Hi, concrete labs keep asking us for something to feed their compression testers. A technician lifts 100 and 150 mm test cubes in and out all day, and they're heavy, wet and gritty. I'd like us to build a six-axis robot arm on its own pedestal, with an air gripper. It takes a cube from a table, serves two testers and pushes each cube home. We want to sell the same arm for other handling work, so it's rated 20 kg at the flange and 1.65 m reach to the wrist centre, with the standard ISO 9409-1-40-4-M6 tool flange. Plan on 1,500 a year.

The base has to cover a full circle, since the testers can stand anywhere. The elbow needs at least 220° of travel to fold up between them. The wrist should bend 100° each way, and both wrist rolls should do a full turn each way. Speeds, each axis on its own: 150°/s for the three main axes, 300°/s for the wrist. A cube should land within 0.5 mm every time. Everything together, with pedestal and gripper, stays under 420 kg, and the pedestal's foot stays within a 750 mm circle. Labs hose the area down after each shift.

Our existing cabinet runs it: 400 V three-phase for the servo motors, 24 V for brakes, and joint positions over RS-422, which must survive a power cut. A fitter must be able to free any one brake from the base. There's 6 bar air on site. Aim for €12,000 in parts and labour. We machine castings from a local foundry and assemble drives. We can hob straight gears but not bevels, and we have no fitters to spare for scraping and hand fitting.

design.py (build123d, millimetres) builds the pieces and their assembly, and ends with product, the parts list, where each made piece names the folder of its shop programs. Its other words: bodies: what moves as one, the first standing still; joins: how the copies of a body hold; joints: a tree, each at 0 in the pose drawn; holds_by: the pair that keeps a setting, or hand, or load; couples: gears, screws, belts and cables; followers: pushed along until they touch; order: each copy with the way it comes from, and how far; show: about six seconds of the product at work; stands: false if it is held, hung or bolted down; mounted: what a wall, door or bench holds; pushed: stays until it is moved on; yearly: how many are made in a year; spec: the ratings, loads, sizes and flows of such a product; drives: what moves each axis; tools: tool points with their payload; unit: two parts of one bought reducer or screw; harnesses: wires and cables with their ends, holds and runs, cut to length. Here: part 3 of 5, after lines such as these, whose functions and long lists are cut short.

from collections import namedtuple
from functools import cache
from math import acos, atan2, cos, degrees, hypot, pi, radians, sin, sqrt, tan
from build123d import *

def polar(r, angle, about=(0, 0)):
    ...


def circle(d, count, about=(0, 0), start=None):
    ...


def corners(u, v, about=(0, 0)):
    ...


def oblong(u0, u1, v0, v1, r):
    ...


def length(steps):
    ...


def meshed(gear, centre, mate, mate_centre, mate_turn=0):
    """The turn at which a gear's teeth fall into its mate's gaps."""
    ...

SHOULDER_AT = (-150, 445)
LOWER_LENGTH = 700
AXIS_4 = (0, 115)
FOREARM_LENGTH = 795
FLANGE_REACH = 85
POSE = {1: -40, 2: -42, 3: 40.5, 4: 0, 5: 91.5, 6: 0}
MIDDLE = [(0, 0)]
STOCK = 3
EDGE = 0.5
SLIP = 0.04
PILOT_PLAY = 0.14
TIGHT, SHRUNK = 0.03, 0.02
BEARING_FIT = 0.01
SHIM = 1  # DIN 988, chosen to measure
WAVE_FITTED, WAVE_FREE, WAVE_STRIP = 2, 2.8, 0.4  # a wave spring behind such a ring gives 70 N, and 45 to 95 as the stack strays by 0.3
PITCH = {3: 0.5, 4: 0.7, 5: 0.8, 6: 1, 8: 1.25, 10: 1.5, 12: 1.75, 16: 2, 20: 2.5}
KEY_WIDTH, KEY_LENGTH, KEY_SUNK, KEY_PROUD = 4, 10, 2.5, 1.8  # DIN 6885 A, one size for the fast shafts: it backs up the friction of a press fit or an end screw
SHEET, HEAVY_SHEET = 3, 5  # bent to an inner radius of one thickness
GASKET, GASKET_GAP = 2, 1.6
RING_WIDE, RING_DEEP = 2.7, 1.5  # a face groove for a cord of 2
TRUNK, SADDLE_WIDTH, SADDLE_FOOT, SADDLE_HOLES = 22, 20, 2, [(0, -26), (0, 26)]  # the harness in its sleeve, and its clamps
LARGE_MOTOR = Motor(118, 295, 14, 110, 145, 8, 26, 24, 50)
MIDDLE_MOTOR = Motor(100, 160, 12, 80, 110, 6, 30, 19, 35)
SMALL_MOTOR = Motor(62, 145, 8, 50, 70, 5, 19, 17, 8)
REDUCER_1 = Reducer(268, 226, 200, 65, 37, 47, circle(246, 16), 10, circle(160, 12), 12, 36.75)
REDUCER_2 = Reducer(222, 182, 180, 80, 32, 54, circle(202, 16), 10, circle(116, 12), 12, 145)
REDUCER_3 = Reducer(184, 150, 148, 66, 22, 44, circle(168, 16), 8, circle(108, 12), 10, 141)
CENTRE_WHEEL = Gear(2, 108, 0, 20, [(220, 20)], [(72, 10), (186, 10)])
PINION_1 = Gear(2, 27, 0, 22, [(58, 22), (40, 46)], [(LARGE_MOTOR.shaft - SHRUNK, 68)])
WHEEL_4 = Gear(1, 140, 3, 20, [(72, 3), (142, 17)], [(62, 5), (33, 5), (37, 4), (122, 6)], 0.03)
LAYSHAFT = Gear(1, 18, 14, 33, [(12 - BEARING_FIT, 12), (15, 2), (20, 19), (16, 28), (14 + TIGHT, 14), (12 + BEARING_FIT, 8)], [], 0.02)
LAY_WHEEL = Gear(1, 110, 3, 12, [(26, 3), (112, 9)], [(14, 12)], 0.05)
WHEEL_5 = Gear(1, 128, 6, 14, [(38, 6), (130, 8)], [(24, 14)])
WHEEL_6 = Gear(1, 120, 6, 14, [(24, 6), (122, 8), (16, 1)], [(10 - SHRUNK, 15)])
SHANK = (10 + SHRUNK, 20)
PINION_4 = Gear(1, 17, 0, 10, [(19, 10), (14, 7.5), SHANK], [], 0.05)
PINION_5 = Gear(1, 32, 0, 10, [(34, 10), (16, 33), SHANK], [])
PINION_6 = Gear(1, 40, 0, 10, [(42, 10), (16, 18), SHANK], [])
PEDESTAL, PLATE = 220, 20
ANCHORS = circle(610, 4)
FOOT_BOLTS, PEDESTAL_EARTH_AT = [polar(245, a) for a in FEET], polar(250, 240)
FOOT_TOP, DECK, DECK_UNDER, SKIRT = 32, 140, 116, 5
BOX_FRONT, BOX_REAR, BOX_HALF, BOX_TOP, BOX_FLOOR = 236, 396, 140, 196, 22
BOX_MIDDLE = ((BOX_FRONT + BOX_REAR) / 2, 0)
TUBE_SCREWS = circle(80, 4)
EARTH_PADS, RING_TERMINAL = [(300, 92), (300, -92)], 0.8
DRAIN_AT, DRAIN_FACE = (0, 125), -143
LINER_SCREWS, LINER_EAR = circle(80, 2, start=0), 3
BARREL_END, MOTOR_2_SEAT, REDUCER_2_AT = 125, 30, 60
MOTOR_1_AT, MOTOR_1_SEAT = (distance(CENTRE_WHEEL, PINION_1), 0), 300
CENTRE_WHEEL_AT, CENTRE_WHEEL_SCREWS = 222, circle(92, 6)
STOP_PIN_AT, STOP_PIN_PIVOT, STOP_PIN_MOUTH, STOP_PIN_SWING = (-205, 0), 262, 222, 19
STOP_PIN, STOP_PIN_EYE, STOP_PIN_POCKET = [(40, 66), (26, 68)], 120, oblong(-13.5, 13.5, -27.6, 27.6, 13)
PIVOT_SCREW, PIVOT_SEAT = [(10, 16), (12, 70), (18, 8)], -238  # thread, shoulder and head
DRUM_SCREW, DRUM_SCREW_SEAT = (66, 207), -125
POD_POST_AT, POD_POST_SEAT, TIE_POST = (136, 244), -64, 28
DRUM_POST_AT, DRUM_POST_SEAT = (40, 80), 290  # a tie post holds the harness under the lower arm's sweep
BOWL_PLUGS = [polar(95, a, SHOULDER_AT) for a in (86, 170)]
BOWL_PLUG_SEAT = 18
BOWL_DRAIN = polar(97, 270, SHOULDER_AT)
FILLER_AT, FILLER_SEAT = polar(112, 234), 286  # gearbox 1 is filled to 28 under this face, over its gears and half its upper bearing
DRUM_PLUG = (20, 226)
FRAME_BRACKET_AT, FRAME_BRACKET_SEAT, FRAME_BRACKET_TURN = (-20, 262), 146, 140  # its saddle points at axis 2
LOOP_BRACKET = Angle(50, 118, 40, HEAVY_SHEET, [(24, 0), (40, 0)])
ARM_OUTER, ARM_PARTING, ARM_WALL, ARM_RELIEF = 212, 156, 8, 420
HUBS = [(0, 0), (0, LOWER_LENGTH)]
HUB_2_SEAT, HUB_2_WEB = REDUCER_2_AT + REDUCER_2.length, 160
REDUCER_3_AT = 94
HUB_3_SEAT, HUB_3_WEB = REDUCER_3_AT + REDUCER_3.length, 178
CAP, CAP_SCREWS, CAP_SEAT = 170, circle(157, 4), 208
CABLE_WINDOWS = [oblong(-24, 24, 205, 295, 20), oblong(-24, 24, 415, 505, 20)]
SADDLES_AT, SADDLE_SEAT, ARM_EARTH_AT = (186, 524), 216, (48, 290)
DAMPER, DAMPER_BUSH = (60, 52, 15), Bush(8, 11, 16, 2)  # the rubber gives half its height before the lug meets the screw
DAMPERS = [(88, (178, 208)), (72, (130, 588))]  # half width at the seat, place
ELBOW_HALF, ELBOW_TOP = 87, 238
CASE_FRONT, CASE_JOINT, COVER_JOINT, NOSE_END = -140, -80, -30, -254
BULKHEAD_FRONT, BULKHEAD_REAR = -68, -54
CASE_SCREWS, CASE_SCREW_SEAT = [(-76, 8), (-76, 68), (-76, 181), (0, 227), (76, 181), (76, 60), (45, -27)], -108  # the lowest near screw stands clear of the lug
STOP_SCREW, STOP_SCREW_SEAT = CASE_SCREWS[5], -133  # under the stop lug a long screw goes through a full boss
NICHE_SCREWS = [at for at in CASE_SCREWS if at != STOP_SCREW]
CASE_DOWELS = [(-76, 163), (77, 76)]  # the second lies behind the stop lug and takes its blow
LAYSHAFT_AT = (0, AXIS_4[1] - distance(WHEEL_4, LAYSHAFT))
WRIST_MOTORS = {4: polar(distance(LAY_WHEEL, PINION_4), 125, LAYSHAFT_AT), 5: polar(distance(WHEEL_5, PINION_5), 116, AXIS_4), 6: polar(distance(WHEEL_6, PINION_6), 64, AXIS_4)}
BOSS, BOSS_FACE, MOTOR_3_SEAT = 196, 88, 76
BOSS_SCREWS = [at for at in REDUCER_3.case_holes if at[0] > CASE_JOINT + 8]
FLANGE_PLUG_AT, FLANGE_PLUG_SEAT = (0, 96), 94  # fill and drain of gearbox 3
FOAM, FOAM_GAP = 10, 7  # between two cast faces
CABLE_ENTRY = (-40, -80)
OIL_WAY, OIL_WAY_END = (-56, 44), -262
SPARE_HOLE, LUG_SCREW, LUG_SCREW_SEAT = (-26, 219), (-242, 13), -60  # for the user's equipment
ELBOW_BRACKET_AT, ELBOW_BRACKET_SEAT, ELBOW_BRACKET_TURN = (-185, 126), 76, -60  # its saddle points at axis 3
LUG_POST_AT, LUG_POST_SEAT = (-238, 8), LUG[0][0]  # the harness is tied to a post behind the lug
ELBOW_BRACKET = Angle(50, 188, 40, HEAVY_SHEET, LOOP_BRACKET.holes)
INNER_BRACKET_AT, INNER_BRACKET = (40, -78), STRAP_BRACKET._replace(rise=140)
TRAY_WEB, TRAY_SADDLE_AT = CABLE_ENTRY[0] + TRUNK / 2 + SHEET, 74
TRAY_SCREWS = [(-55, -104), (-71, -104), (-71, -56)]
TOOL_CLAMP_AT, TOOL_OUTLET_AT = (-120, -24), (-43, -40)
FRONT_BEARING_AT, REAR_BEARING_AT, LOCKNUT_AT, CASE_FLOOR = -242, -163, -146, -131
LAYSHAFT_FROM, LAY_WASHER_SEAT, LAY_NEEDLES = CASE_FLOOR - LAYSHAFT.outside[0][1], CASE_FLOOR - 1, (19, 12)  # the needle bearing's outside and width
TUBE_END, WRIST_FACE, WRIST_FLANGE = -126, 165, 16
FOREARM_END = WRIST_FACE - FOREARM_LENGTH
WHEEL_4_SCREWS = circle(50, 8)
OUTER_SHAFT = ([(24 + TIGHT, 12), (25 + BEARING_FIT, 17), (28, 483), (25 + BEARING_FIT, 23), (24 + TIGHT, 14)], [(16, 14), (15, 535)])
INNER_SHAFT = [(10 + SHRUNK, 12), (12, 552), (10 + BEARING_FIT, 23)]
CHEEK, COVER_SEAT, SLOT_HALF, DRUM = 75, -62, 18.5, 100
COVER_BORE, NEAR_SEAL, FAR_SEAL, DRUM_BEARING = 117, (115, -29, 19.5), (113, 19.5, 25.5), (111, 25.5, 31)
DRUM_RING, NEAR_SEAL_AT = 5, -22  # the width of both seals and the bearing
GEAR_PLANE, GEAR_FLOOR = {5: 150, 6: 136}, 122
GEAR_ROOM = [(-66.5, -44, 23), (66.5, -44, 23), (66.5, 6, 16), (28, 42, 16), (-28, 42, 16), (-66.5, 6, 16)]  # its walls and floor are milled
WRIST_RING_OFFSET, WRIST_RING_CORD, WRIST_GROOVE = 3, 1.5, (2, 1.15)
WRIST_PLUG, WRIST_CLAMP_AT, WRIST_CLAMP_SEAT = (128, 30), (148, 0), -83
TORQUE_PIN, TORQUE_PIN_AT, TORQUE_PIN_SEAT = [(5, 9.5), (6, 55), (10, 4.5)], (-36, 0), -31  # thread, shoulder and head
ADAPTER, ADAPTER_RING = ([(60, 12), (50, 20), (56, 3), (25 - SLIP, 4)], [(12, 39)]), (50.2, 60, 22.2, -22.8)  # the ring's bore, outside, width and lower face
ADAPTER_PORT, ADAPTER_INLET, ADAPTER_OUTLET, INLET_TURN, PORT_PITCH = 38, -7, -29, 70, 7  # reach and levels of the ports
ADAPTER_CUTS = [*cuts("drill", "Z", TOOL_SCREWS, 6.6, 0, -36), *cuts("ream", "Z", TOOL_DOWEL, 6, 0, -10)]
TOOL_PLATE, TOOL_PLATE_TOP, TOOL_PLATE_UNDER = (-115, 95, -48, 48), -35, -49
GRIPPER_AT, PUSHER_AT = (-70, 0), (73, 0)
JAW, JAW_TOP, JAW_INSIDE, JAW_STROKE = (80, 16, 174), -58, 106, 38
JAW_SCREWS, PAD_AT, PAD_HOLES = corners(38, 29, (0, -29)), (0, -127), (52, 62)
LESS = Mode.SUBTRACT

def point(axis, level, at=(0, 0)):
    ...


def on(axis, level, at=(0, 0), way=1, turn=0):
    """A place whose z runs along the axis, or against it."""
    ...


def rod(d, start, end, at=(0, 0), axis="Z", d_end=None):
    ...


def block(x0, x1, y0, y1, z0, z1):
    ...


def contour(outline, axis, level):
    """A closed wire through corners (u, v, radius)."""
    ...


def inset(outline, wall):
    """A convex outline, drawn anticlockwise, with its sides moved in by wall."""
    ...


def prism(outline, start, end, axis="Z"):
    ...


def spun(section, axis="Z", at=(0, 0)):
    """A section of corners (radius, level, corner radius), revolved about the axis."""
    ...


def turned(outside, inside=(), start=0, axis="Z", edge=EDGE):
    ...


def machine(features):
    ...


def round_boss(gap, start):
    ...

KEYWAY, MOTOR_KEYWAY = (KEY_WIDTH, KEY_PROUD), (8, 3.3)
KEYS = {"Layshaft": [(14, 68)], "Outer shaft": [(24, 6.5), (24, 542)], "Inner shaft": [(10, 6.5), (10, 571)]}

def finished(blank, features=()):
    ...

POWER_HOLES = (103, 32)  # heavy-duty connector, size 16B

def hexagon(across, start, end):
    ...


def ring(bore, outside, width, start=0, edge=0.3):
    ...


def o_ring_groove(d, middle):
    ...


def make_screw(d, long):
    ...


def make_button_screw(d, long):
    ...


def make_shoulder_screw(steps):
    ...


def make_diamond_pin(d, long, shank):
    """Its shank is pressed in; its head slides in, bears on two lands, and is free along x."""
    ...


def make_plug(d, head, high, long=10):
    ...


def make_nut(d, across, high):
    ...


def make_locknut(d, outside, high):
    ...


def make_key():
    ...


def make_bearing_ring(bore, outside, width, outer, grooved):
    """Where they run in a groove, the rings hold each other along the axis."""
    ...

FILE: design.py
def make_wave_spring(outside):
    """An open ring of three waves at their free height, about z = 0."""
    rise = (WAVE_FREE - WAVE_STRIP) / 2
    rim = lambda r: Edge.make_spline([Vector(*polar(r, a), rise * cos(radians(3 * a)) - WAVE_STRIP / 2) for a in (2, *range(15, 360, 15), 358)])
    with BuildPart() as spring:
        extrude(Face.make_surface_from_curves(rim(outside / 2 - 0.2), rim(outside / 2 - 2.6)), WAVE_STRIP, dir=(0, 0, 1))
    return spring.part


def make_lip_seal(bore, outside, width):
    wall = (outside - bore) / 4
    return finished(ring(bore, outside, width) - (rod(outside - 1.4 * wall, 2, width) - rod(bore + 1.4 * wall, 2, width)))


def make_o_ring(bore):
    with BuildPart() as o_ring:
        Torus(bore / 2 + 0.9, 1)
    return o_ring.part


def make_wrist_ring():
    """As it lies in its groove."""
    path = contour(inset(GEAR_ROOM, -WRIST_RING_OFFSET), "Z", 0)
    with BuildPart() as o_ring:
        with BuildSketch(Plane(path @ 0, z_dir=path % 0)):
            Circle(WRIST_RING_CORD / 2)
        sweep(path=path)
    return o_ring.part


def make_foam_strip():
    return finished(prism(round_boss(FOAM, COVER_JOINT), 67, 87, "Y") - prism(round_boss(0, COVER_JOINT), 67, 87, "Y"))


def make_grommet(hole, bore):
    return finished(turned([(hole + 3, 14), (hole + 8, 2.5)], [(bore, 16.5)], -14, edge=1))


def make_edge_guard():
    """As it lines the lower arm's first window."""
    window, inner = CABLE_WINDOWS[0], ARM_OUTER - ARM_WALL
    with BuildPart() as guard:
        add([prism(inset(window, -0.4), inner - 1.5, ARM_OUTER, "Y"), prism(inset(window, -4), ARM_OUTER, ARM_OUTER + 1.5, "Y")])
        add(prism(inset(window, 1.5), inner - 2, ARM_OUTER + 2, "Y"), mode=LESS)
    return guard.part


def make_saddle():
    """The harness runs along x; strap and lining are one."""
    arch = lambda r: [(r, 0, 0), (r, TRUNK / 2 + r, r - 0.1), (-r, TRUNK / 2 + r, r - 0.1), (-r, 0, 0)]
    half, reach = SADDLE_WIDTH / 2, SADDLE_HOLES[1][1] + 8
    with BuildPart() as saddle:
        add([prism(oblong(-half, half, -reach, reach, 4), 0, SADDLE_FOOT), prism(arch(TRUNK / 2 + 4), -half, half, "X")])
        add([prism(arch(TRUNK / 2), -half, half, "X"), *[rod(6.6, 0, SADDLE_FOOT, at) for at in SADDLE_HOLES]], mode=LESS)
    return saddle.part


def make_bush(bush):
    """Shorter than the rubber's web, which its collar squeezes."""
    return finished(turned([(bush.d, bush.web - 0.4), (bush.collar, 1.4)], [(bush.screw + 0.4, bush.web + 1)], edge=0.2))


def rotor_steps(motor):
    """From the shaft's end: shaft, magnets, brake disc and resolver rotor."""
    d, s, n = motor.shaft, motor.square, motor.length
    return [(d, motor.reach + 0.15 * n), (0.45 * s, 0.45 * n), (d, 0.14 * n), (0.55 * s, 0.02 * n), (10, 0.06 * n), (20, 0.06 * n)]


def make_brake(motor):
    return finished(ring(motor.shaft + 2, 0.62 * motor.square, 0.09 * motor.length, 0.645 * motor.length))


def make_resolver(motor):
    return finished(ring(21, 37, 0.06 * motor.length, 0.82 * motor.length))


GLAND_PLATE_AT, GLAND_PLATE, GLAND_HIGH = (0, 262), 6, 25
GLANDS, GLAND_SCREWS = [(-15, 0), (15, 0)], [(0, -16), (0, 16)]
SOCKET_HEIGHT, SOCKET_HALVES = 8, (5.1, 8.1)
GLAND_SEAT, BLANKING_SEAT = [on("Y", side * LARGE_MOTOR.square / 2, GLAND_PLATE_AT, side) for side in (-1, 1)]


def motor_sockets(motor):
    """Power with brake, and resolver with thermistor; those of the large motor lie under its gland plate."""
    if motor is MIDDLE_MOTOR:
        return [on("X", motor.square / 2, (10, z)) for z in (110, 140)]
    return [on("Z", motor.length, (0, y)) for y in (-10, 10) if motor is SMALL_MOTOR]


def plug_inserts(play):
    return [block(x - 8 - play, x + 8 + play, -5 - play, 5 + play, -10 - play, 0) for x, _ in GLANDS]


def make_motor_plug():
    with BuildPart() as plug:
        add([prism(oblong(-33, 33, -22, 22, 6), 0, GLAND_PLATE), *plug_inserts(0)])
        with Locations(*[(*at, GLAND_PLATE) for at in GLANDS]):
            add(hexagon(22, 0, 9) + spun([(0, 9, 0), (10, 9, 0), (9, GLAND_HIGH, 3), (0, GLAND_HIGH, 0)]))
        add([rod(4.5, 0, GLAND_PLATE, at) for at in GLAND_SCREWS], mode=LESS)
    return plug.part


def make_motor(motor):
    half, c, end = motor.square / 2, motor.chamfer, motor.length
    octagon = [(a * u, b * v, 3) for a, b, flip in ((1, 1, 1), (-1, 1, -1), (-1, -1, 1), (1, -1, -1)) for u, v in [(half, half - c), (half - c, half)][::flip]]
    with BuildPart() as case:
        add(prism(oblong(-half, half, -half, half, 8), 0, motor.flange))
        add(prism(octagon, motor.flange, end))
        fillet(case.faces().sort_by(Axis.Z)[-1].edges(), 2)
        add(turned([(motor.pilot - SLIP, 8)], start=-7))
        add(o_ring_groove(motor.pilot, -3.5), mode=LESS)
        add([rod(motor.screw + 0.8, -1, motor.flange + 1, at) for at in circle(motor.holes, 4)], mode=LESS)
        add([prism(oblong(-99, 99, -99, 99, 0), z, z + 1) - prism(inset(octagon, 0.8), z, z + 1) for z in (0.78 * end, end - 7)], mode=LESS)
        for place, half in zip(motor_sockets(motor), SOCKET_HALVES):
            add(place * (block(-half - 1.2, half + 1.2, -4.8, 4.8, 0, SOCKET_HEIGHT) - block(-half, half, -3.6, 3.6, 1.5, SOCKET_HEIGHT)))
        if motor is LARGE_MOTOR:
            add([rod(42, motor.flange, 0.78 * end - 12, at) for at in corners(108, 108)], mode=LESS)
            add([rod(3, motor.flange, 0.78 * end, at) for at in corners(118, 40) + corners(40, 118)], mode=LESS)
            add([Pos(*at, end) * make_screw(4, 2) for at in corners(66, 104) + [(-52, 0), (52, 0)]])
            add(BLANKING_SEAT * prism(oblong(-32, 32, -20, 22, 4), 0, 3))  # the plate over the spare cable exit
            add([BLANKING_SEAT * Pos(x, 0, 3) * make_screw(4, 2) for x in (-25, 25)])
            add([GLAND_SEAT * room for room in plug_inserts(0.2) + [rod(4, 0, -8, at) for at in GLAND_SCREWS]], mode=LESS)
        add(turned([(d + 0.3, run) for d, run in rotor_steps(motor)], start=0.2 - motor.reach), mode=LESS)
        add(turned([(d + 0.3, run) for d, run in rotor_steps(motor)], start=-0.2 - motor.reach), mode=LESS)
        add([rod(0.62 * motor.square, 0.645 * end, 0.735 * end), rod(37, 0.82 * end, 0.88 * end)], mode=LESS)
    return case.part


def make_rotor(motor):
    with BuildPart() as rotor:
        add(turned(rotor_steps(motor), start=-motor.reach))
        if motor is SMALL_MOTOR:
            add(rod(10, -motor.reach, SHANK[1] + 1 - motor.reach), mode=LESS)
        else:
            add(block(0, motor.shaft / 2 + 3, -MOTOR_KEYWAY[0] / 2, MOTOR_KEYWAY[0] / 2, 2 - motor.reach, -12))
    return rotor.part


def make_reducer_case(reducer):
    """The pin ring with its flange and the outer races of the main bearings."""
    race, beyond = reducer.output - 20, reducer.length - 13 - reducer.flange_to
    with BuildPart() as case:
        outside = [(reducer.spigot - PILOT_PLAY, reducer.flange_from), (reducer.flange, reducer.flange_to - reducer.flange_from), (reducer.output, beyond)]
        add(turned(outside, [(race, 16), (race - 16, reducer.length - 45), (race, 16)]))
        add([rod(reducer.case_screw + 1, reducer.flange_from, reducer.flange_to, at) for at in reducer.case_holes], mode=LESS)
        add(o_ring_groove(reducer.spigot, reducer.flange_from - 6), mode=LESS)
    return case.part


def make_reducer_carrier(reducer, bore, seal):
    race, end = reducer.output - 20.4, reducer.length
    with BuildPart() as carrier:
        add(turned([(race, 15.8), (race - 16, end - 44.6), (race, 16.3), (reducer.output - PILOT_PLAY, 12.5)], bore))
        add([Pos(*at) * ring(16, 30, 6, -1) for at in circle((race + bore[0][0]) / 2, 3)], mode=LESS)
        add([rod(race, z, z + 0.6) - rod(race - 30, z, z + 0.6) for z in (end / 2 - 7,)], mode=LESS)
        add([rod(reducer.output_screw, end, end - 24, at) for at in reducer.output_holes], mode=LESS)
        add(rod(seal + 2 + RING_WIDE, end - RING_DEEP, end) - rod(seal + 2 - RING_WIDE, end - RING_DEEP, end), mode=LESS)
    return carrier.part


def make_centre_gear():
    with BuildPart() as gear:
        add(turned([(65 + BEARING_FIT, 10), (70, 21), (72 - SLIP, 9), (110, 15.5), (70, 29.5), (65 + BEARING_FIT, 10)], [(58, 95)], -57))
        add([rod(6, -17, -4, at) for at in CENTRE_WHEEL_SCREWS], mode=LESS)
    return gear.part


def make_input_gear(motor):
    """In the motor's frame."""
    with BuildPart() as gear:
        if motor is LARGE_MOTOR:
            add(turned([(20, 28), (38, motor.reach - 4)], [(0, 32), (motor.shaft - SHRUNK, motor.reach - 8)], -motor.reach - 33))
        else:
            add(ring(motor.shaft - SHRUNK, 36.4, motor.reach - 9, -motor.reach))
        add(block(0, motor.shaft / 2 + MOTOR_KEYWAY[1], -MOTOR_KEYWAY[0] / 2, MOTOR_KEYWAY[0] / 2, -motor.reach, 0), mode=LESS)
    return gear.part


def make_sealing_cap():
    return finished(turned([(37, 10)], [(32, 8.5), (0, 1.5)]))


def make_standoff(high):
    return finished(hexagon(5.5, 0, high) + rod(3, 0, -6) - rod(3, high, high - 7))


def make_button():
    return finished(turned([(5, 4.7), (11.4, SHEET), (14, 4)], start=-4.7 - SHEET))


def make_battery():
    with BuildPart() as pack:
        add(prism(oblong(-28, 28, -14, 14, 6), 0, 24))
        add([rod(4, 0, 9, at) for at in circle(40, 2, start=0)], mode=LESS)
    return pack.part


def make_power_socket():
    with BuildPart() as socket:
        add([prism(oblong(-56.5, 56.5, -21.5, 21.5, 5), 0, 8), prism(oblong(-46.5, 46.5, -21, 21, 4), 8, 29), prism(oblong(-42, 42, -17, 17, 3), -14, 0)])
        add(prism(oblong(-42, 42, -17, 17, 2), 16, 29), mode=LESS)
        with Locations((0, 0, 16)), GridLocations(7, 7, 8, 4):
            Cylinder(1.25, 16)
        add([rod(4, 0, 8, at) for at in corners(*POWER_HOLES)], mode=LESS)
    return socket.part


def make_panel_socket(thread, collar, bore):
    return finished(turned([(thread, 14), (collar, 4), (collar - 4, 16)], [(0, 22), (bore, 12)], -14))


TOOL_BUNDLE, CLAMP_HEIGHT, CLAMP_DIP, OUTLET_MOUTH = 21, 22, 21, (-28, 0, 32)  # the rear clamp leads the conduit down onto the forearm


def clamp_bore(dip):
    """The conduit runs along x."""
    return Pos(0, 0, CLAMP_HEIGHT) * Rot(0, -dip, 0)


def make_bundle_clamp(dip):
    with BuildPart() as clamp:
        add(prism(oblong(-17, 17, 0, CLAMP_HEIGHT + 15 * (1 + tan(radians(dip))), 8), -15, 15, "X"))
        add([prism(oblong(-20, 20, -26, 26, 4), 0, 6), rod(8, 0, -8)])
        add(clamp_bore(dip) * rod(TOOL_BUNDLE, -30, 30, axis="X"), mode=LESS)
    return clamp.part


def make_tie_post():
    return finished(turned([(5, 6), (9, TIE_POST)], start=-6) - block(-2.5, 2.5, -5, 5, TIE_POST - 5, TIE_POST - 2.5))


def make_conduit_elbow():
    with BuildPart() as elbow:
        with BuildLine(Plane.XZ) as path:
            FilletPolyline((0, 0), (0, OUTLET_MOUTH[2]), OUTLET_MOUTH[::2], radius=15)
        with BuildSketch():
            Circle(12.5)
            with Locations((0, 3.2), (0, -3.2)):
                Circle(2, mode=LESS)
        sweep(path=path.line)
        add(on("X", OUTLET_MOUTH[0] + 2, OUTLET_MOUTH[1:], -1) * ring(24.4, 27, 12))  # the conduit's socket
        add(rod(16, 0, -18) - [rod(4, 0, -15, (0, y)) + rod(3.6, 0, 9, (y, -13), "X") for y in (3.2, -3.2)])
    return elbow.part


GRIPPER_BODY, RODS, RACKS, AIR_PORTS = (92, 100, 72), [(-23, -48), (23, -48)], [(-19, -18), (19, -18)], [(-30, -22), (30, -22)]
SWITCH, SWITCH_SCREW, SWITCH_GROOVE = (6, 26, 8), (0, 30), on("X", 4 - GRIPPER_BODY[0] / 2, (0, -39), -1, -90)  # it senses the piston's magnet when the jaws are open
FINGER_DROP = JAW_TOP - TOOL_PLATE_UNDER


def make_gripper_body():
    """Hangs from z = 0."""
    across, along, high = GRIPPER_BODY
    with BuildPart() as body:
        add(prism(oblong(-across / 2, across / 2, -high, 0, 4), -along / 2, along / 2, "Y"))
        add([rod(38, -along / 2 - 4, along / 2 + 4, at, "Y") for at in RODS] + [rod(20, -along / 2 - 3, along / 2 + 3, at, "Y") for at in RACKS])
        add([on("Y", side * (along / 2 + 2), at, side) * ring(26, 32, 3) for at in RODS for side in (1, -1)], mode=LESS)
        add([rod(20.2, -99, 99, at, "Y") for at in RODS] + [rod(12.2, -99, 99, at, "Y") for at in RACKS], mode=LESS)
        add(block(RACKS[0][0], RACKS[1][0], -JAW_STROKE - 7, JAW_STROKE + 7, RACKS[0][1] - 3.2, RACKS[0][1] + 3.2), mode=LESS)
        add([rod(8, 0, -14, at) for at in corners(60, 70)] + [rod(10, -across / 2, 8 - across / 2, at, "X") for at in AIR_PORTS], mode=LESS)
        add([SWITCH_GROOVE * room for room in (prism(corners(SWITCH[0] + 0.2, along), 0, SWITCH[2]), rod(3, 0, -6, SWITCH_SCREW))], mode=LESS)
    return body.part


def make_gripper_switch():
    """Its lead leaves at y = 0."""
    wide, long, high = SWITCH
    with BuildPart() as switch:
        add(prism(oblong(-wide / 2, wide / 2, 0, high, 0.5), 0, long, "Y"))
        add([prism(oblong(-wide / 2, wide / 2, long - 2, SWITCH_SCREW[1] + 4, 1), 0, 2), rod(3, high, high + 1, (0, long - 5), d_end=2)])  # tab and lamp
        add(rod(3.2, 0, 2, SWITCH_SCREW), mode=LESS)
    return switch.part


def port_block(level):
    """Two hose sockets, with the slip rings' lead between them."""
    with BuildPart() as ports:
        add(prism(oblong(-12, 12, level - 5, level + 5, 4), -ADAPTER_PORT, -26, "X"))
    return ports.part


def make_adapter_rotor():
    with BuildPart() as rotor:
        add([turned(*ADAPTER, TOOL_PLATE_TOP), port_block(ADAPTER_OUTLET).rotate(Axis.Z, -90)])
        machine(ADAPTER_CUTS)
    return rotor.part


def make_adapter_ring():
    top, (pin, _), jaw = sum(ADAPTER_RING[2:]), TORQUE_PIN_AT, TORQUE_PIN[2][0] / 2 + 0.1
    collar, thick = ADAPTER[0][2]
    with BuildPart() as stator:
        add([ring(*ADAPTER_RING), port_block(ADAPTER_INLET).rotate(Axis.Z, INLET_TURN), prism(oblong(pin - 5, -27, -9, 9, 1), top - 7, top)])
        add(prism([(jaw, top - 8), (jaw, top - 1), (jaw + 2, top + 1), (-jaw - 2, top + 1), (-jaw, top - 1), (-jaw, top - 8)], pin - 6, pin + 5.5, "X"), mode=LESS)  # the fork for the torque pin
        add(rod(collar + 0.4, -thick - 0.2, 0), mode=LESS)  # it runs under the rotor's collar
    return stator.part


def make_gripper_finger():
    with BuildPart() as finger:
        add(prism(oblong(-JAW[0] / 2, JAW[0] / 2, -68, FINGER_DROP, 5), JAW_INSIDE - 14, JAW_INSIDE, "Y"))
        add([rod(20, -10, JAW_INSIDE - 14, RODS[1], "Y"), rod(12, -10, JAW_INSIDE - 14, RACKS[0], "Y")])
        add(block(RACKS[0][0], -0.7, -6, 6, RACKS[0][1] - 3, RACKS[0][1] + 3))  # the rack's teeth and its half of the pinion
        add([rod(8, JAW_INSIDE, JAW_INSIDE - 12, (x, z + FINGER_DROP), "Y") for x, z in JAW_SCREWS], mode=LESS)
    return finger.part


def make_speed_valve():
    """Screws in along -z; its hose socket points to +y."""
    with BuildPart() as valve:
        add([rod(10, 0, -7), hexagon(15, 0, 5), rod(15, 5, 21), rod(8, 21, 26), rod(13, 0, 28, (0, 13), "Y")])
    return valve.part


# ================================================================ Places, bodies and the order of assembly
# Screws are class 12.9; they and the locknuts are set with threadlocker. All gearing runs in oil.
FLOOR = Location()
FRAME = Pos(0, 0, PEDESTAL)
BASE = FRAME * Rot(0, 0, -POSE[1])
LOWER = FRAME * Pos(SHOULDER_AT[0], 0, SHOULDER_AT[1]) * Rot(0, -POSE[2], 0)
ELBOW = LOWER * Pos(0, 0, LOWER_LENGTH) * Rot(0, -POSE[3], 0)
FOREARM = ELBOW * Pos(0, *AXIS_4)
WRIST = FOREARM * Pos(-FOREARM_LENGTH, 0, 0)
TILT = WRIST * Rot(0, 90 - POSE[5], 0)
TOOL = TILT * Pos(0, 0, -FLANGE_REACH)
PANEL = BASE * on("X", BOX_REAR + GASKET_GAP)
LID = BASE * on("Z", BOX_TOP + GASKET_GAP, BOX_MIDDLE)
TRAY = ELBOW * on("Y", TRAY_WEB, (CASE_JOINT - SHEET, CABLE_ENTRY[1]), -1, 180)
GRIPPER = TOOL * on("Z", TOOL_PLATE_UNDER, GRIPPER_AT)
MOTORS = {
    1: FRAME * on("Z", MOTOR_1_SEAT, MOTOR_1_AT),
    2: FRAME * on("Y", MOTOR_2_SEAT, SHOULDER_AT, -1, 90),
    3: ELBOW * on("Y", MOTOR_3_SEAT, way=-1),
    **{n: ELBOW * on("X", BULKHEAD_REAR, at) for n, at in WRIST_MOTORS.items()},
}
CLAMPS = {"Angled clamp": ("elbow", ELBOW * on("Z", ELBOW_TOP, TOOL_CLAMP_AT, turn=-7), CLAMP_DIP), "Bundle clamp": ("forearm", WRIST * on("Y", WRIST_CLAMP_SEAT, WRIST_CLAMP_AT, -1, 20), 0)}
OUTLET = ELBOW * on("Z", ELBOW_TOP, TOOL_OUTLET_AT, turn=-14)
UP, DOWN = (0, 0, 1), (0, 0, -1)

WHITE, STEEL, ZINC, BLACK = "#e9e9e4 paint", "steel", "zinc steel", "blackened steel"
BEARINGS = {  # bore, outside, width, what is bought, grams
    "6000": (10, 26, 8, "BEARING 6000", 19), "6001": (12, 28, 8, "BEARING 6001", 22), "100x111": (DRUM, DRUM_BEARING[0], DRUM_RING, "slim crossed roller bearing 100x111x5", 60),
    "6805": (25, 37, 7, "BEARING 6805", 22), "6813": (65, 85, 10, "deep groove ball bearing 6813", 130),
    "3202": (15, 35, 15.9, "double-row angular contact bearing 3202", 66), "32904": (20, 37, 12, "taper roller bearing 32904", 56), "32905": (25, 42, 12, "taper roller bearing 32905", 65),
    "32005": (25, 47, 15, "taper roller bearing 32005", 115), "32913": (65, 90, 17, "taper roller bearing 32913", 320), "32914": (70, 100, 20, "taper roller bearing 32914", 490),
}
GROOVED = ["6000", "6001", "6805", "6813", "100x111"]
MOTOR_KINDS = {  # sizes, what is bought, grams of case, rotor, brake and resolver
    "Large": (LARGE_MOTOR, "three-phase AC servo motor 400 V 2.8 kW, 10 Nm at stall, 4500 rpm at most, with shaft seal, holding brake, resolver and thermistor", (8400, 3400, 900, 120)),
    "Middle": (MIDDLE_MOTOR, "three-phase AC servo motor 400 V 1.3 kW, 4.2 Nm at stall, 4500 rpm at most, with shaft seal, holding brake, resolver and thermistor", (3500, 1150, 350, 70)),
    "Small": (SMALL_MOTOR, "three-phase AC servo motor 400 V 0.6 kW, 1.9 Nm at stall, 4500 rpm at most, with shaft seal, holding brake, resolver and thermistor", (1400, 400, 110, 60)),
}
PLACES, BODIES, JOINS, BOUGHT, SHAPES, SPINDLES, COUPLES, DRIVEN_BY = {}, {"base": []}, [], {}, {}, [], [], {}


def at(frame, *p):
    return [round(v, 3) for v in (frame * Pos(*p or (0, 0, 0))).position]


def along(frame, way=UP):
    return [round(v, 6) for v in ((frame * Pos(*way)).position - frame.position).normalized()]


def copy(piece, body, place, *joins):
    """Enters a copy; joins are (other copy, kind)."""
    PLACES.setdefault(piece, []).append(place)
    name = f"{piece}-{len(PLACES[piece])}"
    BODIES.setdefault(body, []).append(name)
    JOINS.extend([name, other, kind] for other, kind in joins)
    return name


def buy(piece, what, maker, *sizes, **facts):
    BOUGHT[piece], SHAPES[piece] = {"bought": what, **facts}, (maker, sizes)
    return piece


def thread(male, d, start, end, pitch=None):
    return {"male": male, "d": d, "pitch": pitch or PITCH[d], "from": list(start), "to": list(end)}


def step(names, frame, way, travel):
    return {"put": names, "from": along(frame, way), "travel": travel}


def put(piece, body, place, way=UP, travel=60, press=None):
    """One copy, which comes along a way of its own frame."""
    return step([copy(piece, body, place, *[(press, "press")] * bool(press))], place, way, travel)


def group(name, steps, frame, way, travel):
    return [{"group": name, "steps": steps}, step(["@" + name], frame, way, travel)]


def cap_screw(d, long, painted=False):
    return buy(f"{'Painted screw' if painted else 'Screw'} M{d}x{long}", f"ISO4762 M{d}x{long}", make_screw, d, long, finish=WHITE if painted else BLACK)


def screws(d, long, body, frame, places, painted=False):
    """Cap screws that bear on the frame's z = 0."""
    piece = cap_screw(d, long, painted)
    return step([copy(piece, body, frame * Pos(*p)) for p in places], frame, UP, long + 4)


def screws_on(d, long, body, frame, axis, level, places, way=1, painted=False):
    seat = on(axis, level, way=way)
    return screws(d, long, body, frame * seat, [tuple((seat.inverse() * Pos(point(axis, level, p))).position) for p in places], painted)


def singly(together):
    return [{**together, "put": [name]} for name in together["put"]]


def dowel(d, long, body, place, into):
    return put(buy(f"Dowel {d}x{long}", f"ISO2338 {d}x{long}", turned, [(d, long)]), body, place, UP, long + 4, into)


def diamond_pin(d, long, shank, body, face, here, other, into):
    """It clocks a joint that a round pin or a pilot centres at the other place."""
    piece = buy(f"Diamond pin {d}x{long}", f"diamond locating pin {d}x{long}, hardened", make_diamond_pin, d, long, shank, material="steel", finish=STEEL)
    return put(piece, body, face * on("Z", -shank, here, turn=degrees(atan2(other[1] - here[1], other[0] - here[0]))), UP, long + 4, into)


def shoulder_screw(piece, steps):
    (d, run), (shoulder, long), _ = steps
    return buy(piece, f"shoulder screw ISO 7379 {shoulder}x{long} M{d}", make_shoulder_screw, steps, material="steel", finish=STEEL, threads=[thread(True, d, (0, 0, -long), (0, 0, -long - run))])


def plug(body, place, d=12, head=18, high=5, finish=WHITE):
    return put(buy(f"Oil plug M{d}", f"flanged screw plug M{d} with sealing ring", make_plug, d, head, high, finish=finish, material="steel", threads=[thread(True, d, (0, 0, 0), (0, 0, -10))]), body, place, UP, 14)


def tie_post(body, place):
    return put(buy("Tie post", "cable tie stand-off M5", make_tie_post, material="PA6", finish="black plastic", threads=[thread(True, 5, (0, 0, 0), (0, 0, -6))]), body, place)


def bearing(size, place, inner, outer, way=UP, travel=60):
    """inner, outer: (body, the copy that the ring is pressed on or into, or None where it floats)."""
    *sizes, what, grams = BEARINGS[size]
    facts = lambda share: {} if what.startswith("BEARING") else {"material": "steel", "finish": STEEL, "grams": round(share * grams, 1)}
    rings = [copy(buy(f"Bearing {size} {side}", what, make_bearing_ring, *sizes, side == "outer", size in GROOVED, **facts(share)), body, place, *[(seat, "press")] * bool(seat)) for side, share, (body, seat) in (("inner", 0.27, inner), ("outer", 0.73, outer))]
    return step(rings, place, way, travel)


def wave_spring(outside, body, place):
    """Grease holds it on the floor of its seat until the bearing enters."""
    what = f"wave spring for a ball bearing of {outside}, 70 N at {WAVE_FITTED} high"
    return put(buy(f"Wave spring {outside}", what, make_wave_spring, outside, material="spring steel", finish=STEEL, flexible=True), body, place)


def lip_seal(sizes, body, place, into, way=UP, travel=60):
    name = "x".join(map(str, sizes))
    return put(buy(f"Lip seal {name}", f"radial shaft seal {name} FKM", make_lip_seal, *sizes, material="rubber FKM", finish="black rubber"), body, place, way, travel, into)


def shim(bore, outside, body, place, way=UP):
    return put(buy(f"Shim {bore}x{outside}", f"shim ring DIN 988 {bore}x{outside}, chosen to measure", ring, bore + 0.1, outside, SHIM, 0, 0.1, material="steel", finish=STEEL), body, place, way, 80)


def o_ring(bore, body, place, stretched=True):
    """It is stretched into a pilot's groove, or laid into a face."""
    name = copy(buy(f"O-ring {bore}x2", f"ORING {bore}x2", make_o_ring, bore), body, place)
    return {"put": [name], "in_place": "opened"} if stretched else step([name], place, UP, 20)


def rubber(piece, bush, screw, body, seat, places):
    """A rubber block, screwed down through steel bushes."""
    sleeve = buy(f"Collar bush M{bush.screw}", f"flanged spacer bush for M{bush.screw}", make_bush, bush, material="steel", finish=BLACK)
    return [put(piece, body, seat), *[step([copy(part, body, seat * Pos(*p, z)) for p in places], seat, UP, 25) for part, z in ((sleeve, 0), (screw, bush.web + 1))]]


def grommet(hole, bore, body, place, into):
    what = f"slit multi-cable sealing grommet with strain relief for a hole of {hole}"
    return put(buy(f"Grommet {hole}", what, make_grommet, hole, bore, material="rubber NBR", finish="black rubber"), body, place, UP, 16, into)


def key(body, shaft, d, z, into):
    piece = buy("Key", "parallel key DIN 6885 A 4x4x10", make_key, material="steel", finish=STEEL)
    return put(piece, body, shaft * Pos(d / 2 - KEY_SUNK, 0, z), (1, 0, 0), 5, into)


def spindle(body, carrier, place, drive, ratio, between, unit=False):
    """A shaft on a hinge of its own that follows another joint."""
    SPINDLES.append({"name": body, "type": "hinge", "on": carrier, "moves": body, "at": at(place), "axis": along(place)})
    COUPLES.append({"follows": body, "drive": drive, "ratio": ratio, "between": between, **({"unit": True} if unit else {})})


def motor(n, kind, body, pinion, reach, turn=0, travel=120):
    """Motor n with its pinion, whose far end stands reach from the flange."""
    sizes, what, grams = MOTOR_KINDS[kind]
    place, rotor = MOTORS[n], f"rotor {n}"
    parts = [("motor", make_motor, body, WHITE if kind == "Large" else "black paint"), ("motor rotor", make_rotor, rotor, STEEL), ("motor brake", make_brake, body, BLACK), ("motor resolver", make_resolver, body, "copper")]
    names = [copy(buy(f"{kind} {part}", what, maker, sizes, material="steel", finish=finish, grams=g), owner, place * Rot(0, 0, turn * (owner == rotor))) for (part, maker, owner, finish), g in zip(parts, grams)]
    DRIVEN_BY[n] = names[:2]
    if sizes is LARGE_MOTOR:
        BOUGHT["Large motor"]["threads"] = [thread(False, 4, at(GLAND_SEAT, *p, 0), at(GLAND_SEAT, *p, -8)) for p in GLAND_SCREWS]
    steps = [{"put": names}, o_ring(sizes.pilot - 3, body, place * Pos(0, 0, -3.5)), put(pinion, rotor, place * Pos(0, 0, -reach) * Rot(0, 0, turn), DOWN, 60, names[1])]
    long = {8: 30, 6: 20, 5: 16}[sizes.screw]
    return [*group(f"motor {n}", steps, place, UP, travel), {**screws(sizes.screw, long, body, place * Pos(0, 0, sizes.flange), circle(sizes.holes, 4), kind == "Large"), "travel": sizes.length + long}]


REDUCERS = {  # sizes, what is bought, the carrier's bore and the O-ring round it, grams of case and carrier
    1: (REDUCER_1, "hollow cycloidal reducer 1180 Nm 36.75:1 with main bearings and seal", [(85, 38), (78, 27)], 90, (8600, 9900)),
    2: (REDUCER_2, "cycloidal reducer 1225 Nm 145:1 with main bearings and seal", [(40, REDUCER_2.length)], 55, (5000, 8900)),
    3: (REDUCER_3, "cycloidal reducer 600 Nm 141:1 with main bearings and seal", [(40, REDUCER_3.length)], 55, (3400, 5500)),
}


def reducer(n, place, case_body, carrier_body, turn):
    sizes, what, bore, seal, grams = REDUCERS[n]
    holes = [thread(False, sizes.output_screw, (*p, sizes.length), (*p, sizes.length - 24)) for p in sizes.output_holes]
    case = copy(buy(f"Reducer {n} case", what, make_reducer_case, sizes, material="steel", finish=WHITE, grams=grams[0]), case_body, place)
    carrier = copy(buy(f"Reducer {n} carrier", what, make_reducer_carrier, sizes, bore, seal, material="steel", finish=STEEL, grams=grams[1], threads=holes), carrier_body, place * Rot(0, 0, turn))
    return [{"put": [case, carrier]}, o_ring(sizes.spigot - 3, case_body, place * Pos(0, 0, sizes.flange_from - 6)), o_ring(seal, carrier_body, place * Pos(0, 0, sizes.length - RING_DEEP / 2), False)]


def input_gear(n, sizes, body):
    spindle(f"rotor {n}", body, MOTORS[n], f"axis {n}", REDUCERS[n][0].ratio * (1 if n == 2 else -1), [f"Reducer {n} input gear-1", f"Reducer {n} carrier-1"], True)
    return buy(f"Reducer {n} input gear", REDUCERS[n][1], make_input_gear, sizes, material="steel", finish=STEEL, grams=300 if n == 2 else 150)


def pedestal_steps():
    """The finished robot is bolted to its pedestal, and that to the floor."""
    stud = buy("Anchor stud", "ROD M16x70", turned, [(16, 70)], (), -70, finish="brass")
    washer, nut = buy("Washer M16", "ISO7089 M16", ring, 17, 30, 3, finish=BLACK), buy("Anchor nut", "ISO4032 M16", make_nut, 16, 24, 14.8, finish="brass")
    welded = [
        {"put": [copy("Floor plate", "base", FLOOR)]},
        step([copy("Column", "base", Pos(0, 0, PLATE), ("Floor plate-1", "weld"))], FLOOR, UP, 40),  # MAG fillet welds all round
        step([copy("Top plate", "base", BASE * Pos(0, 0, -PLATE), ("Column-1", "weld"))], FLOOR, UP, 40),
    ]
    return [
        *group("pedestal", welded, FLOOR, DOWN, 40),
        *singly(step([copy(washer, "base", BASE * Pos(*p, FOOT_TOP)) for p in FOOT_BOLTS], BASE, UP, 40)),
        *singly(screws_on(16, 55, "base", BASE, "Z", FOOT_TOP + 3, FOOT_BOLTS)),
        *[put(piece, "base", Pos(*p, z), UP, 80) for piece, z in ((stud, 70), (washer, PLATE), (nut, PLATE + 3)) for p in ANCHORS],
    ]


def axis_1_steps():
    place = FRAME * on("Z", DECK + REDUCER_1.length, way=-1)
    gearbox = reducer(1, place, "frame", "base", POSE[1])
    holes = [thread(False, 6, (*p, -17), (*p, -4)) for p in CENTRE_WHEEL_SCREWS]
    centre = [{"put": [copy(buy("Reducer 1 centre gear", REDUCERS[1][1], make_centre_gear, material="steel", finish=STEEL, grams=1300, threads=holes), "centre gear", place)]}]
    centre += [put("Centre wheel", "centre gear", FRAME * on("Z", CENTRE_WHEEL_AT)), screws_on(6, 20, "centre gear", FRAME, "Z", CENTRE_WHEEL_AT + 10, CENTRE_WHEEL_SCREWS)]
    centre += [bearing("6813", place * Pos(0, 0, z), ("centre gear", "Reducer 1 centre gear-1"), seat, way) for z, seat, way in ((28, ("base", "Reducer 1 carrier-1"), UP), (-57, ("frame", "Frame-1"), DOWN))]
    spindle("centre gear", "frame", FRAME * on("Z", 190), "axis 1", -REDUCER_1.ratio, ["Reducer 1 centre gear-1", "Reducer 1 carrier-1"], True)
    spindle("rotor 1", "frame", MOTORS[1], "centre gear", -CENTRE_WHEEL.teeth / PINION_1.teeth, ["Pinion 1-1", "Centre wheel-1"])
    return [
        {"put": [copy("Frame", "frame", FRAME)]},
        lip_seal((56, 72, 8), "frame", FRAME * on("Z", 281, way=-1), "Frame-1", UP, 130),
        *group("gearbox 1", gearbox + group("centre gear", centre, FRAME, UP, 50), FRAME, DOWN, 100),
        screws(10, 30, "frame", place * Pos(0, 0, REDUCER_1.flange_to), REDUCER_1.case_holes, True),
        put("Stop pin", "stop pin", FRAME * on("Z", STOP_PIN_PIVOT - STOP_PIN_EYE, STOP_PIN_AT), DOWN),
        put(shoulder_screw("Pivot screw", PIVOT_SCREW), "frame", FRAME * on("X", PIVOT_SEAT, (0, STOP_PIN_PIVOT), -1), UP, 100),
        put("Base", "base", BASE, DOWN, 100),
        screws_on(12, 45, "base", BASE, "Z", DECK_UNDER, REDUCER_1.output_holes, -1),
        o_ring(60, "base", BASE * on("Z", DECK_UNDER + RING_DEEP / 2, way=-1), False),
        put("Cable tube", "base", BASE * on("Z", DECK_UNDER - 8), DOWN, 300),
        screws_on(5, 16, "base", BASE, "Z", DECK_UNDER - 8, TUBE_SCREWS, -1),
        put("Tube liner", "base", BASE * on("Z", DECK_UNDER - 8), DOWN, 300),
        screws_on(5, 10, "base", BASE, "Z", DECK_UNDER - 8 - LINER_EAR, LINER_SCREWS, -1),
        screws_on(6, 10, "frame", FRAME, "Y", DRUM_SCREW_SEAT, [DRUM_SCREW], -1),
        tie_post("frame", FRAME * on("Z", DRUM_POST_SEAT, DRUM_POST_AT, turn=50)),
        tie_post("frame", FRAME * on("Y", POD_POST_SEAT, POD_POST_AT, -1)),
        plug("base", BASE * on("X", DRAIN_FACE, DRAIN_AT, -1), 20, 38, 14, BLACK),
        plug("frame", FRAME * on("Y", -142, DRUM_PLUG, -1), 16, 26, 6, BLACK),
        plug("frame", FRAME * on("Z", FILLER_SEAT, FILLER_AT)),
        *motor(1, "Large", "frame", "Pinion 1", MOTOR_1_SEAT - CENTRE_WHEEL_AT + 1, meshed(PINION_1, MOTOR_1_AT, CENTRE_WHEEL, (0, 0))),
    ]


def bracket(piece, sizes, body, seat, travel=30):
    """A bent bracket with its screw holes centred on the seat."""
    place = seat * Pos(-sum(x for x, _ in sizes.holes) / 2, 0, 0)
    long = {SHEET: 12, HEAVY_SHEET: 14}[sizes.thickness]
    return [put(piece, body, place, UP, travel), {**screws(6, long, body, place * Pos(0, 0, sizes.thickness), sizes.holes), "travel": travel}]


def axis_2_steps():
    place = FRAME * on("Y", REDUCER_2_AT, SHOULDER_AT)
    dampers = [LOWER * on("X", side * half, spot, side) for half, spot in DAMPERS for side in (1, -1)]
    low_head = buy("Button screw M8x16", "ISO7380 M8x16", make_button_screw, 8, 16, finish=ZINC)
    guard = buy("Edge guard", "edge protection profile EPDM, cut to length", make_edge_guard, material="rubber EPDM", finish="black rubber")
    return [
        *group("gearbox 2", reducer(2, place, "frame", "lower arm", -POSE[2]), place, UP, 140),
        screws(10, 40, "frame", place * Pos(0, 0, REDUCER_2.flange_to), REDUCER_2.case_holes),
        *[plug("frame", FRAME * on("Y", BOWL_PLUG_SEAT, p, -1)) for p in BOWL_PLUGS],
        plug("frame", FRAME * on("Y", BOWL_PLUG_SEAT, BOWL_DRAIN, -1), 16, 26, 6, BLACK),
        *motor(2, "Large", "frame", input_gear(2, LARGE_MOTOR, "frame"), 0, travel=200),
        *bracket("Loop bracket", LOOP_BRACKET, "frame", FRAME * on("Y", FRAME_BRACKET_SEAT, FRAME_BRACKET_AT, turn=FRAME_BRACKET_TURN)),
        put("Lower arm", "lower arm", LOWER, (0, 1, 0), 140),
        screws_on(12, 40, "lower arm", LOWER, "Y", HUB_2_WEB, REDUCER_2.output_holes),
        *[s for seat in dampers for s in rubber("Damper", DAMPER_BUSH, low_head, "lower arm", seat, MIDDLE)],
        step([copy(guard, "lower arm", LOWER * Pos(0, 0, window[0][1] - CABLE_WINDOWS[0][0][1]), ("Lower arm-1", "press")) for window in CABLE_WINDOWS], LOWER, (0, 1, 0), 20),
        screws_on(5, 10, "lower arm", LOWER, "Y", SADDLE_SEAT + RING_TERMINAL, [ARM_EARTH_AT]),
    ]

def forearm_steps():
    """The gear case with the forearm, the coaxial shafts and the gear trains.
    The outer shaft is located by its rear bearing alone. Layshaft and inner shaft slide into needle bearings, and wave springs hold them against thrust washers."""
    x = lambda level, way=1: FOREARM * on("X", level, way=way)
    front = {n: GEAR_PLANE[n] - FOREARM_LENGTH for n in (5, 6)}
    lay = lambda level, turn=LAY_TURN: ELBOW * on("X", level, LAYSHAFT_AT, turn=turn)
    locknut = buy("Locknut KM13", "locknut KM13 M65x2", make_locknut, 65, 85, 12, material="steel", finish=STEEL, threads=[thread(False, 65, (0, 0, 0), (0, 0, 12), 2)])
    needles = buy("Layshaft needle bearing", "needle roller bearing NK 12/12", ring, 12 + SLIP, LAY_NEEDLES[0] + BEARING_FIT, LAY_NEEDLES[1], material="steel", finish=STEEL, grams=12)
    washer = buy("Thrust washer", "bronze thrust washer 12x22x1", ring, 12.2, 22, 1, 0, 0.1, material="phosphor bronze", finish="bronze")
    layshaft = [
        {"put": [copy("Layshaft", "layshaft", lay(LAYSHAFT_FROM))]},
        key("layshaft", lay(LAYSHAFT_FROM), *KEYS["Layshaft"][0], "Layshaft-1"),
        put("Lay wheel", "layshaft", lay(BULKHEAD_FRONT - 14), press="Layshaft-1"),
        bearing("6001", lay(BULKHEAD_FRONT), ("layshaft", "Layshaft-1"), ("elbow", None)),
    ]
    return [
        {"put": [copy("Gear case", "elbow", ELBOW)]},
        bearing("32914", x(FRONT_BEARING_AT), ("forearm", "Forearm-1"), ("elbow", "Gear case-1"), DOWN),
        lip_seal((80, 100, 10), "elbow", x(NOSE_END + 1), "Gear case-1", DOWN),
        put("Forearm", "forearm", FOREARM, (-1, 0, 0), 150),
        bearing("32913", x(REAR_BEARING_AT), ("forearm", "Forearm-1"), ("elbow", "Gear case-1"), UP, 100),
        put(locknut, "forearm", x(LOCKNUT_AT), UP, 80),  # preloads the bearings of axis 4 to 6 kN, cold
        put(needles, "elbow", lay(LAY_WASHER_SEAT - LAY_NEEDLES[1] - EDGE), UP, 80, "Gear case-1"),
        put(washer, "elbow", lay(LAY_WASHER_SEAT), UP, 80),
        put("Outer shaft", "outer shaft", x(front[5]), UP, 580),
        bearing("6805", x(TUBE_END - 7), ("outer shaft", "Outer shaft-1"), ("forearm", "Forearm-1")),
        bearing("6805", x(FOREARM_END + 7), ("outer shaft", "Outer shaft-1"), ("forearm", None), DOWN),
        lip_seal((25, 37, 6), "forearm", x(FOREARM_END + 6.5, -1), "Forearm-1"),
        put(buy("Seal sleeve", "hardened inner ring IR 25x30x16", ring, 25, 30, 16, 0, EDGE, material="steel", finish=STEEL, grams=26), "outer shaft", x(TUBE_END), press="Outer shaft-1"),
        put("Wheel 4", "forearm", x(TUBE_END - WHEEL_4.inside[0][1]), press="Forearm-1"),
        lip_seal((30, 37, 4), "forearm", x(TUBE_END + 5), "Wheel 4-1"),
        screws(5, 20, "forearm", x(TUBE_END + 9), WHEEL_4_SCREWS),
        *[key("outer shaft", x(front[5]), *seat, "Outer shaft-1") for seat in KEYS["Outer shaft"]],
        put("Wheel 5", "outer shaft", x(front[5] + length(OUTER_SHAFT[0][:-1])), press="Outer shaft-1"),
        put("Tube gear", "outer shaft", x(front[5]), DOWN, press="Outer shaft-1"),
        put(buy("Needle bearing", "sealed drawn-cup needle roller bearing HK1214-2RS", ring, 12 + SLIP, 16 + 2 * TIGHT, 14, material="steel", finish=STEEL, grams=8), "outer shaft", x(front[5]), DOWN, press="Outer shaft-1"),
        put("Inner shaft", "inner shaft", x(front[6]), UP, 600),
        put(washer, "inner shaft", x(front[6] + length(INNER_SHAFT[:2]) - 1)),
        *[key("inner shaft", x(front[6]), *seat, "Inner shaft-1") for seat in KEYS["Inner shaft"]],
        put("Wheel 6", "inner shaft", x(front[6] + length(INNER_SHAFT[:2])), press="Inner shaft-1"),
        bearing("6000", x(CASE_JOINT), ("inner shaft", "Inner shaft-1"), ("elbow", None)),
        put("Shaft gear", "inner shaft", x(front[6]), DOWN, press="Inner shaft-1"),  # against an anvil on the shaft's rear end
        *group("layshaft", layshaft, ELBOW, (1, 0, 0), 90),
    ]


LAY_TURN = meshed(LAYSHAFT, LAYSHAFT_AT, WHEEL_4, AXIS_4)


def upper_arm_steps():
    place = ELBOW * on("Y", REDUCER_3_AT)
    trains = {4: (PINION_4, LAY_WHEEL, "Lay wheel-1", "layshaft", LAYSHAFT_AT, LAY_TURN), 5: (PINION_5, WHEEL_5, "Wheel 5-1", "outer shaft", AXIS_4, 0), 6: (PINION_6, WHEEL_6, "Wheel 6-1", "inner shaft", AXIS_4, 0)}
    spindle("layshaft", "elbow", ELBOW * on("X", -100, LAYSHAFT_AT), "axis 4", -WHEEL_4.teeth / LAYSHAFT.teeth, ["Layshaft-1", "Wheel 4-1"])
    steps = [
        *forearm_steps(),
        dowel(10, 30, "elbow", ELBOW * on("X", CASE_JOINT - 15, CASE_DOWELS[1]), "Gear case-1"),
        diamond_pin(10, 30, 15, "elbow", ELBOW * on("X", CASE_JOINT), *CASE_DOWELS, "Gear case-1"),
        *group("elbow housing", [
            {"put": [copy("Elbow housing", "elbow", ELBOW, ("Gear case-1", "glue"))]},  # flange sealant keeps the oil in; screws and dowels bear the load
            *[wave_spring(d, "elbow", ELBOW * on("X", mouth + 8 + WAVE_FITTED / 2, centre, -1)) for d, mouth, centre in ((26, CASE_JOINT, AXIS_4), (28, BULKHEAD_FRONT, LAYSHAFT_AT))],
        ], ELBOW, (1, 0, 0), 60),
        *singly(screws_on(8, 45, "elbow", ELBOW, "X", CASE_SCREW_SEAT, NICHE_SCREWS, -1, True)),
        screws_on(8, 70, "elbow", ELBOW, "X", STOP_SCREW_SEAT, [STOP_SCREW], -1, True),
        screws_on(5, 12, "elbow", ELBOW, "Y", LUG_SCREW_SEAT, [LUG_SCREW], -1, True),
    ]
    for n, (pinion, wheel, mate, shaft, centre, turn) in trains.items():
        reach = length(pinion.outside[:-1]) + SMALL_MOTOR.reach
        steps += motor(n, "Small", "elbow", f"Pinion {n}", reach, meshed(pinion, WRIST_MOTORS[n], wheel, centre, turn))
        spindle(f"rotor {n}", "elbow", MOTORS[n], shaft, -wheel.teeth / pinion.teeth, [f"Pinion {n}-1", mate])
    drive = [{"put": [copy("Motor flange", "elbow", ELBOW)]}, *motor(3, "Middle", "elbow", input_gear(3, MIDDLE_MOTOR, "elbow"), 0)]
    heads = REDUCER_3_AT + REDUCER_3.flange_to
    steps += [
        *group("drive 3", drive, place, UP, 200),
        *group("gearbox 3", reducer(3, place, "elbow", "lower arm", POSE[3]), place, UP, 80),
        screws_on(8, 65, "elbow", ELBOW, "Y", heads, BOSS_SCREWS),
        screws_on(8, 40, "elbow", ELBOW, "Y", heads, [p for p in REDUCER_3.case_holes if p not in BOSS_SCREWS]),
        *[plug("elbow", ELBOW * on("Z", side * FLANGE_PLUG_SEAT, FLANGE_PLUG_AT, side), 10, 14, 4) for side in (1, -1)],
        plug("elbow", ELBOW * on("X", OIL_WAY_END, OIL_WAY, -1)),
        *bracket("Elbow bracket", ELBOW_BRACKET, "elbow", ELBOW * on("Y", ELBOW_BRACKET_SEAT, ELBOW_BRACKET_AT, turn=ELBOW_BRACKET_TURN)),
        tie_post("elbow", ELBOW * on("Y", LUG_POST_SEAT, LUG_POST_AT, turn=90)),
        *bracket("Inner bracket", INNER_BRACKET, "elbow", ELBOW * on("X", BULKHEAD_REAR + STOCK, INNER_BRACKET_AT), 170),
        put("Cable tray", "elbow", TRAY, UP, 60),
        screws_on(6, 12, "elbow", ELBOW, "X", CASE_JOINT - SHEET, TRAY_SCREWS, -1),
    ]
    caps = [LOWER * on("Y", CAP_SEAT, hub) for hub in HUBS]
    return [
        *group("upper arm", steps, place, DOWN, 130),
        screws(10, 40, "lower arm", LOWER * on("Y", HUB_3_WEB, HUBS[1]), REDUCER_3.output_holes),
        *[s for seat in caps for s in (put("Hub cap", "lower arm", seat), screws(5, 12, "lower arm", seat * Pos(0, 0, SHEET), CAP_SCREWS, True))],
    ]
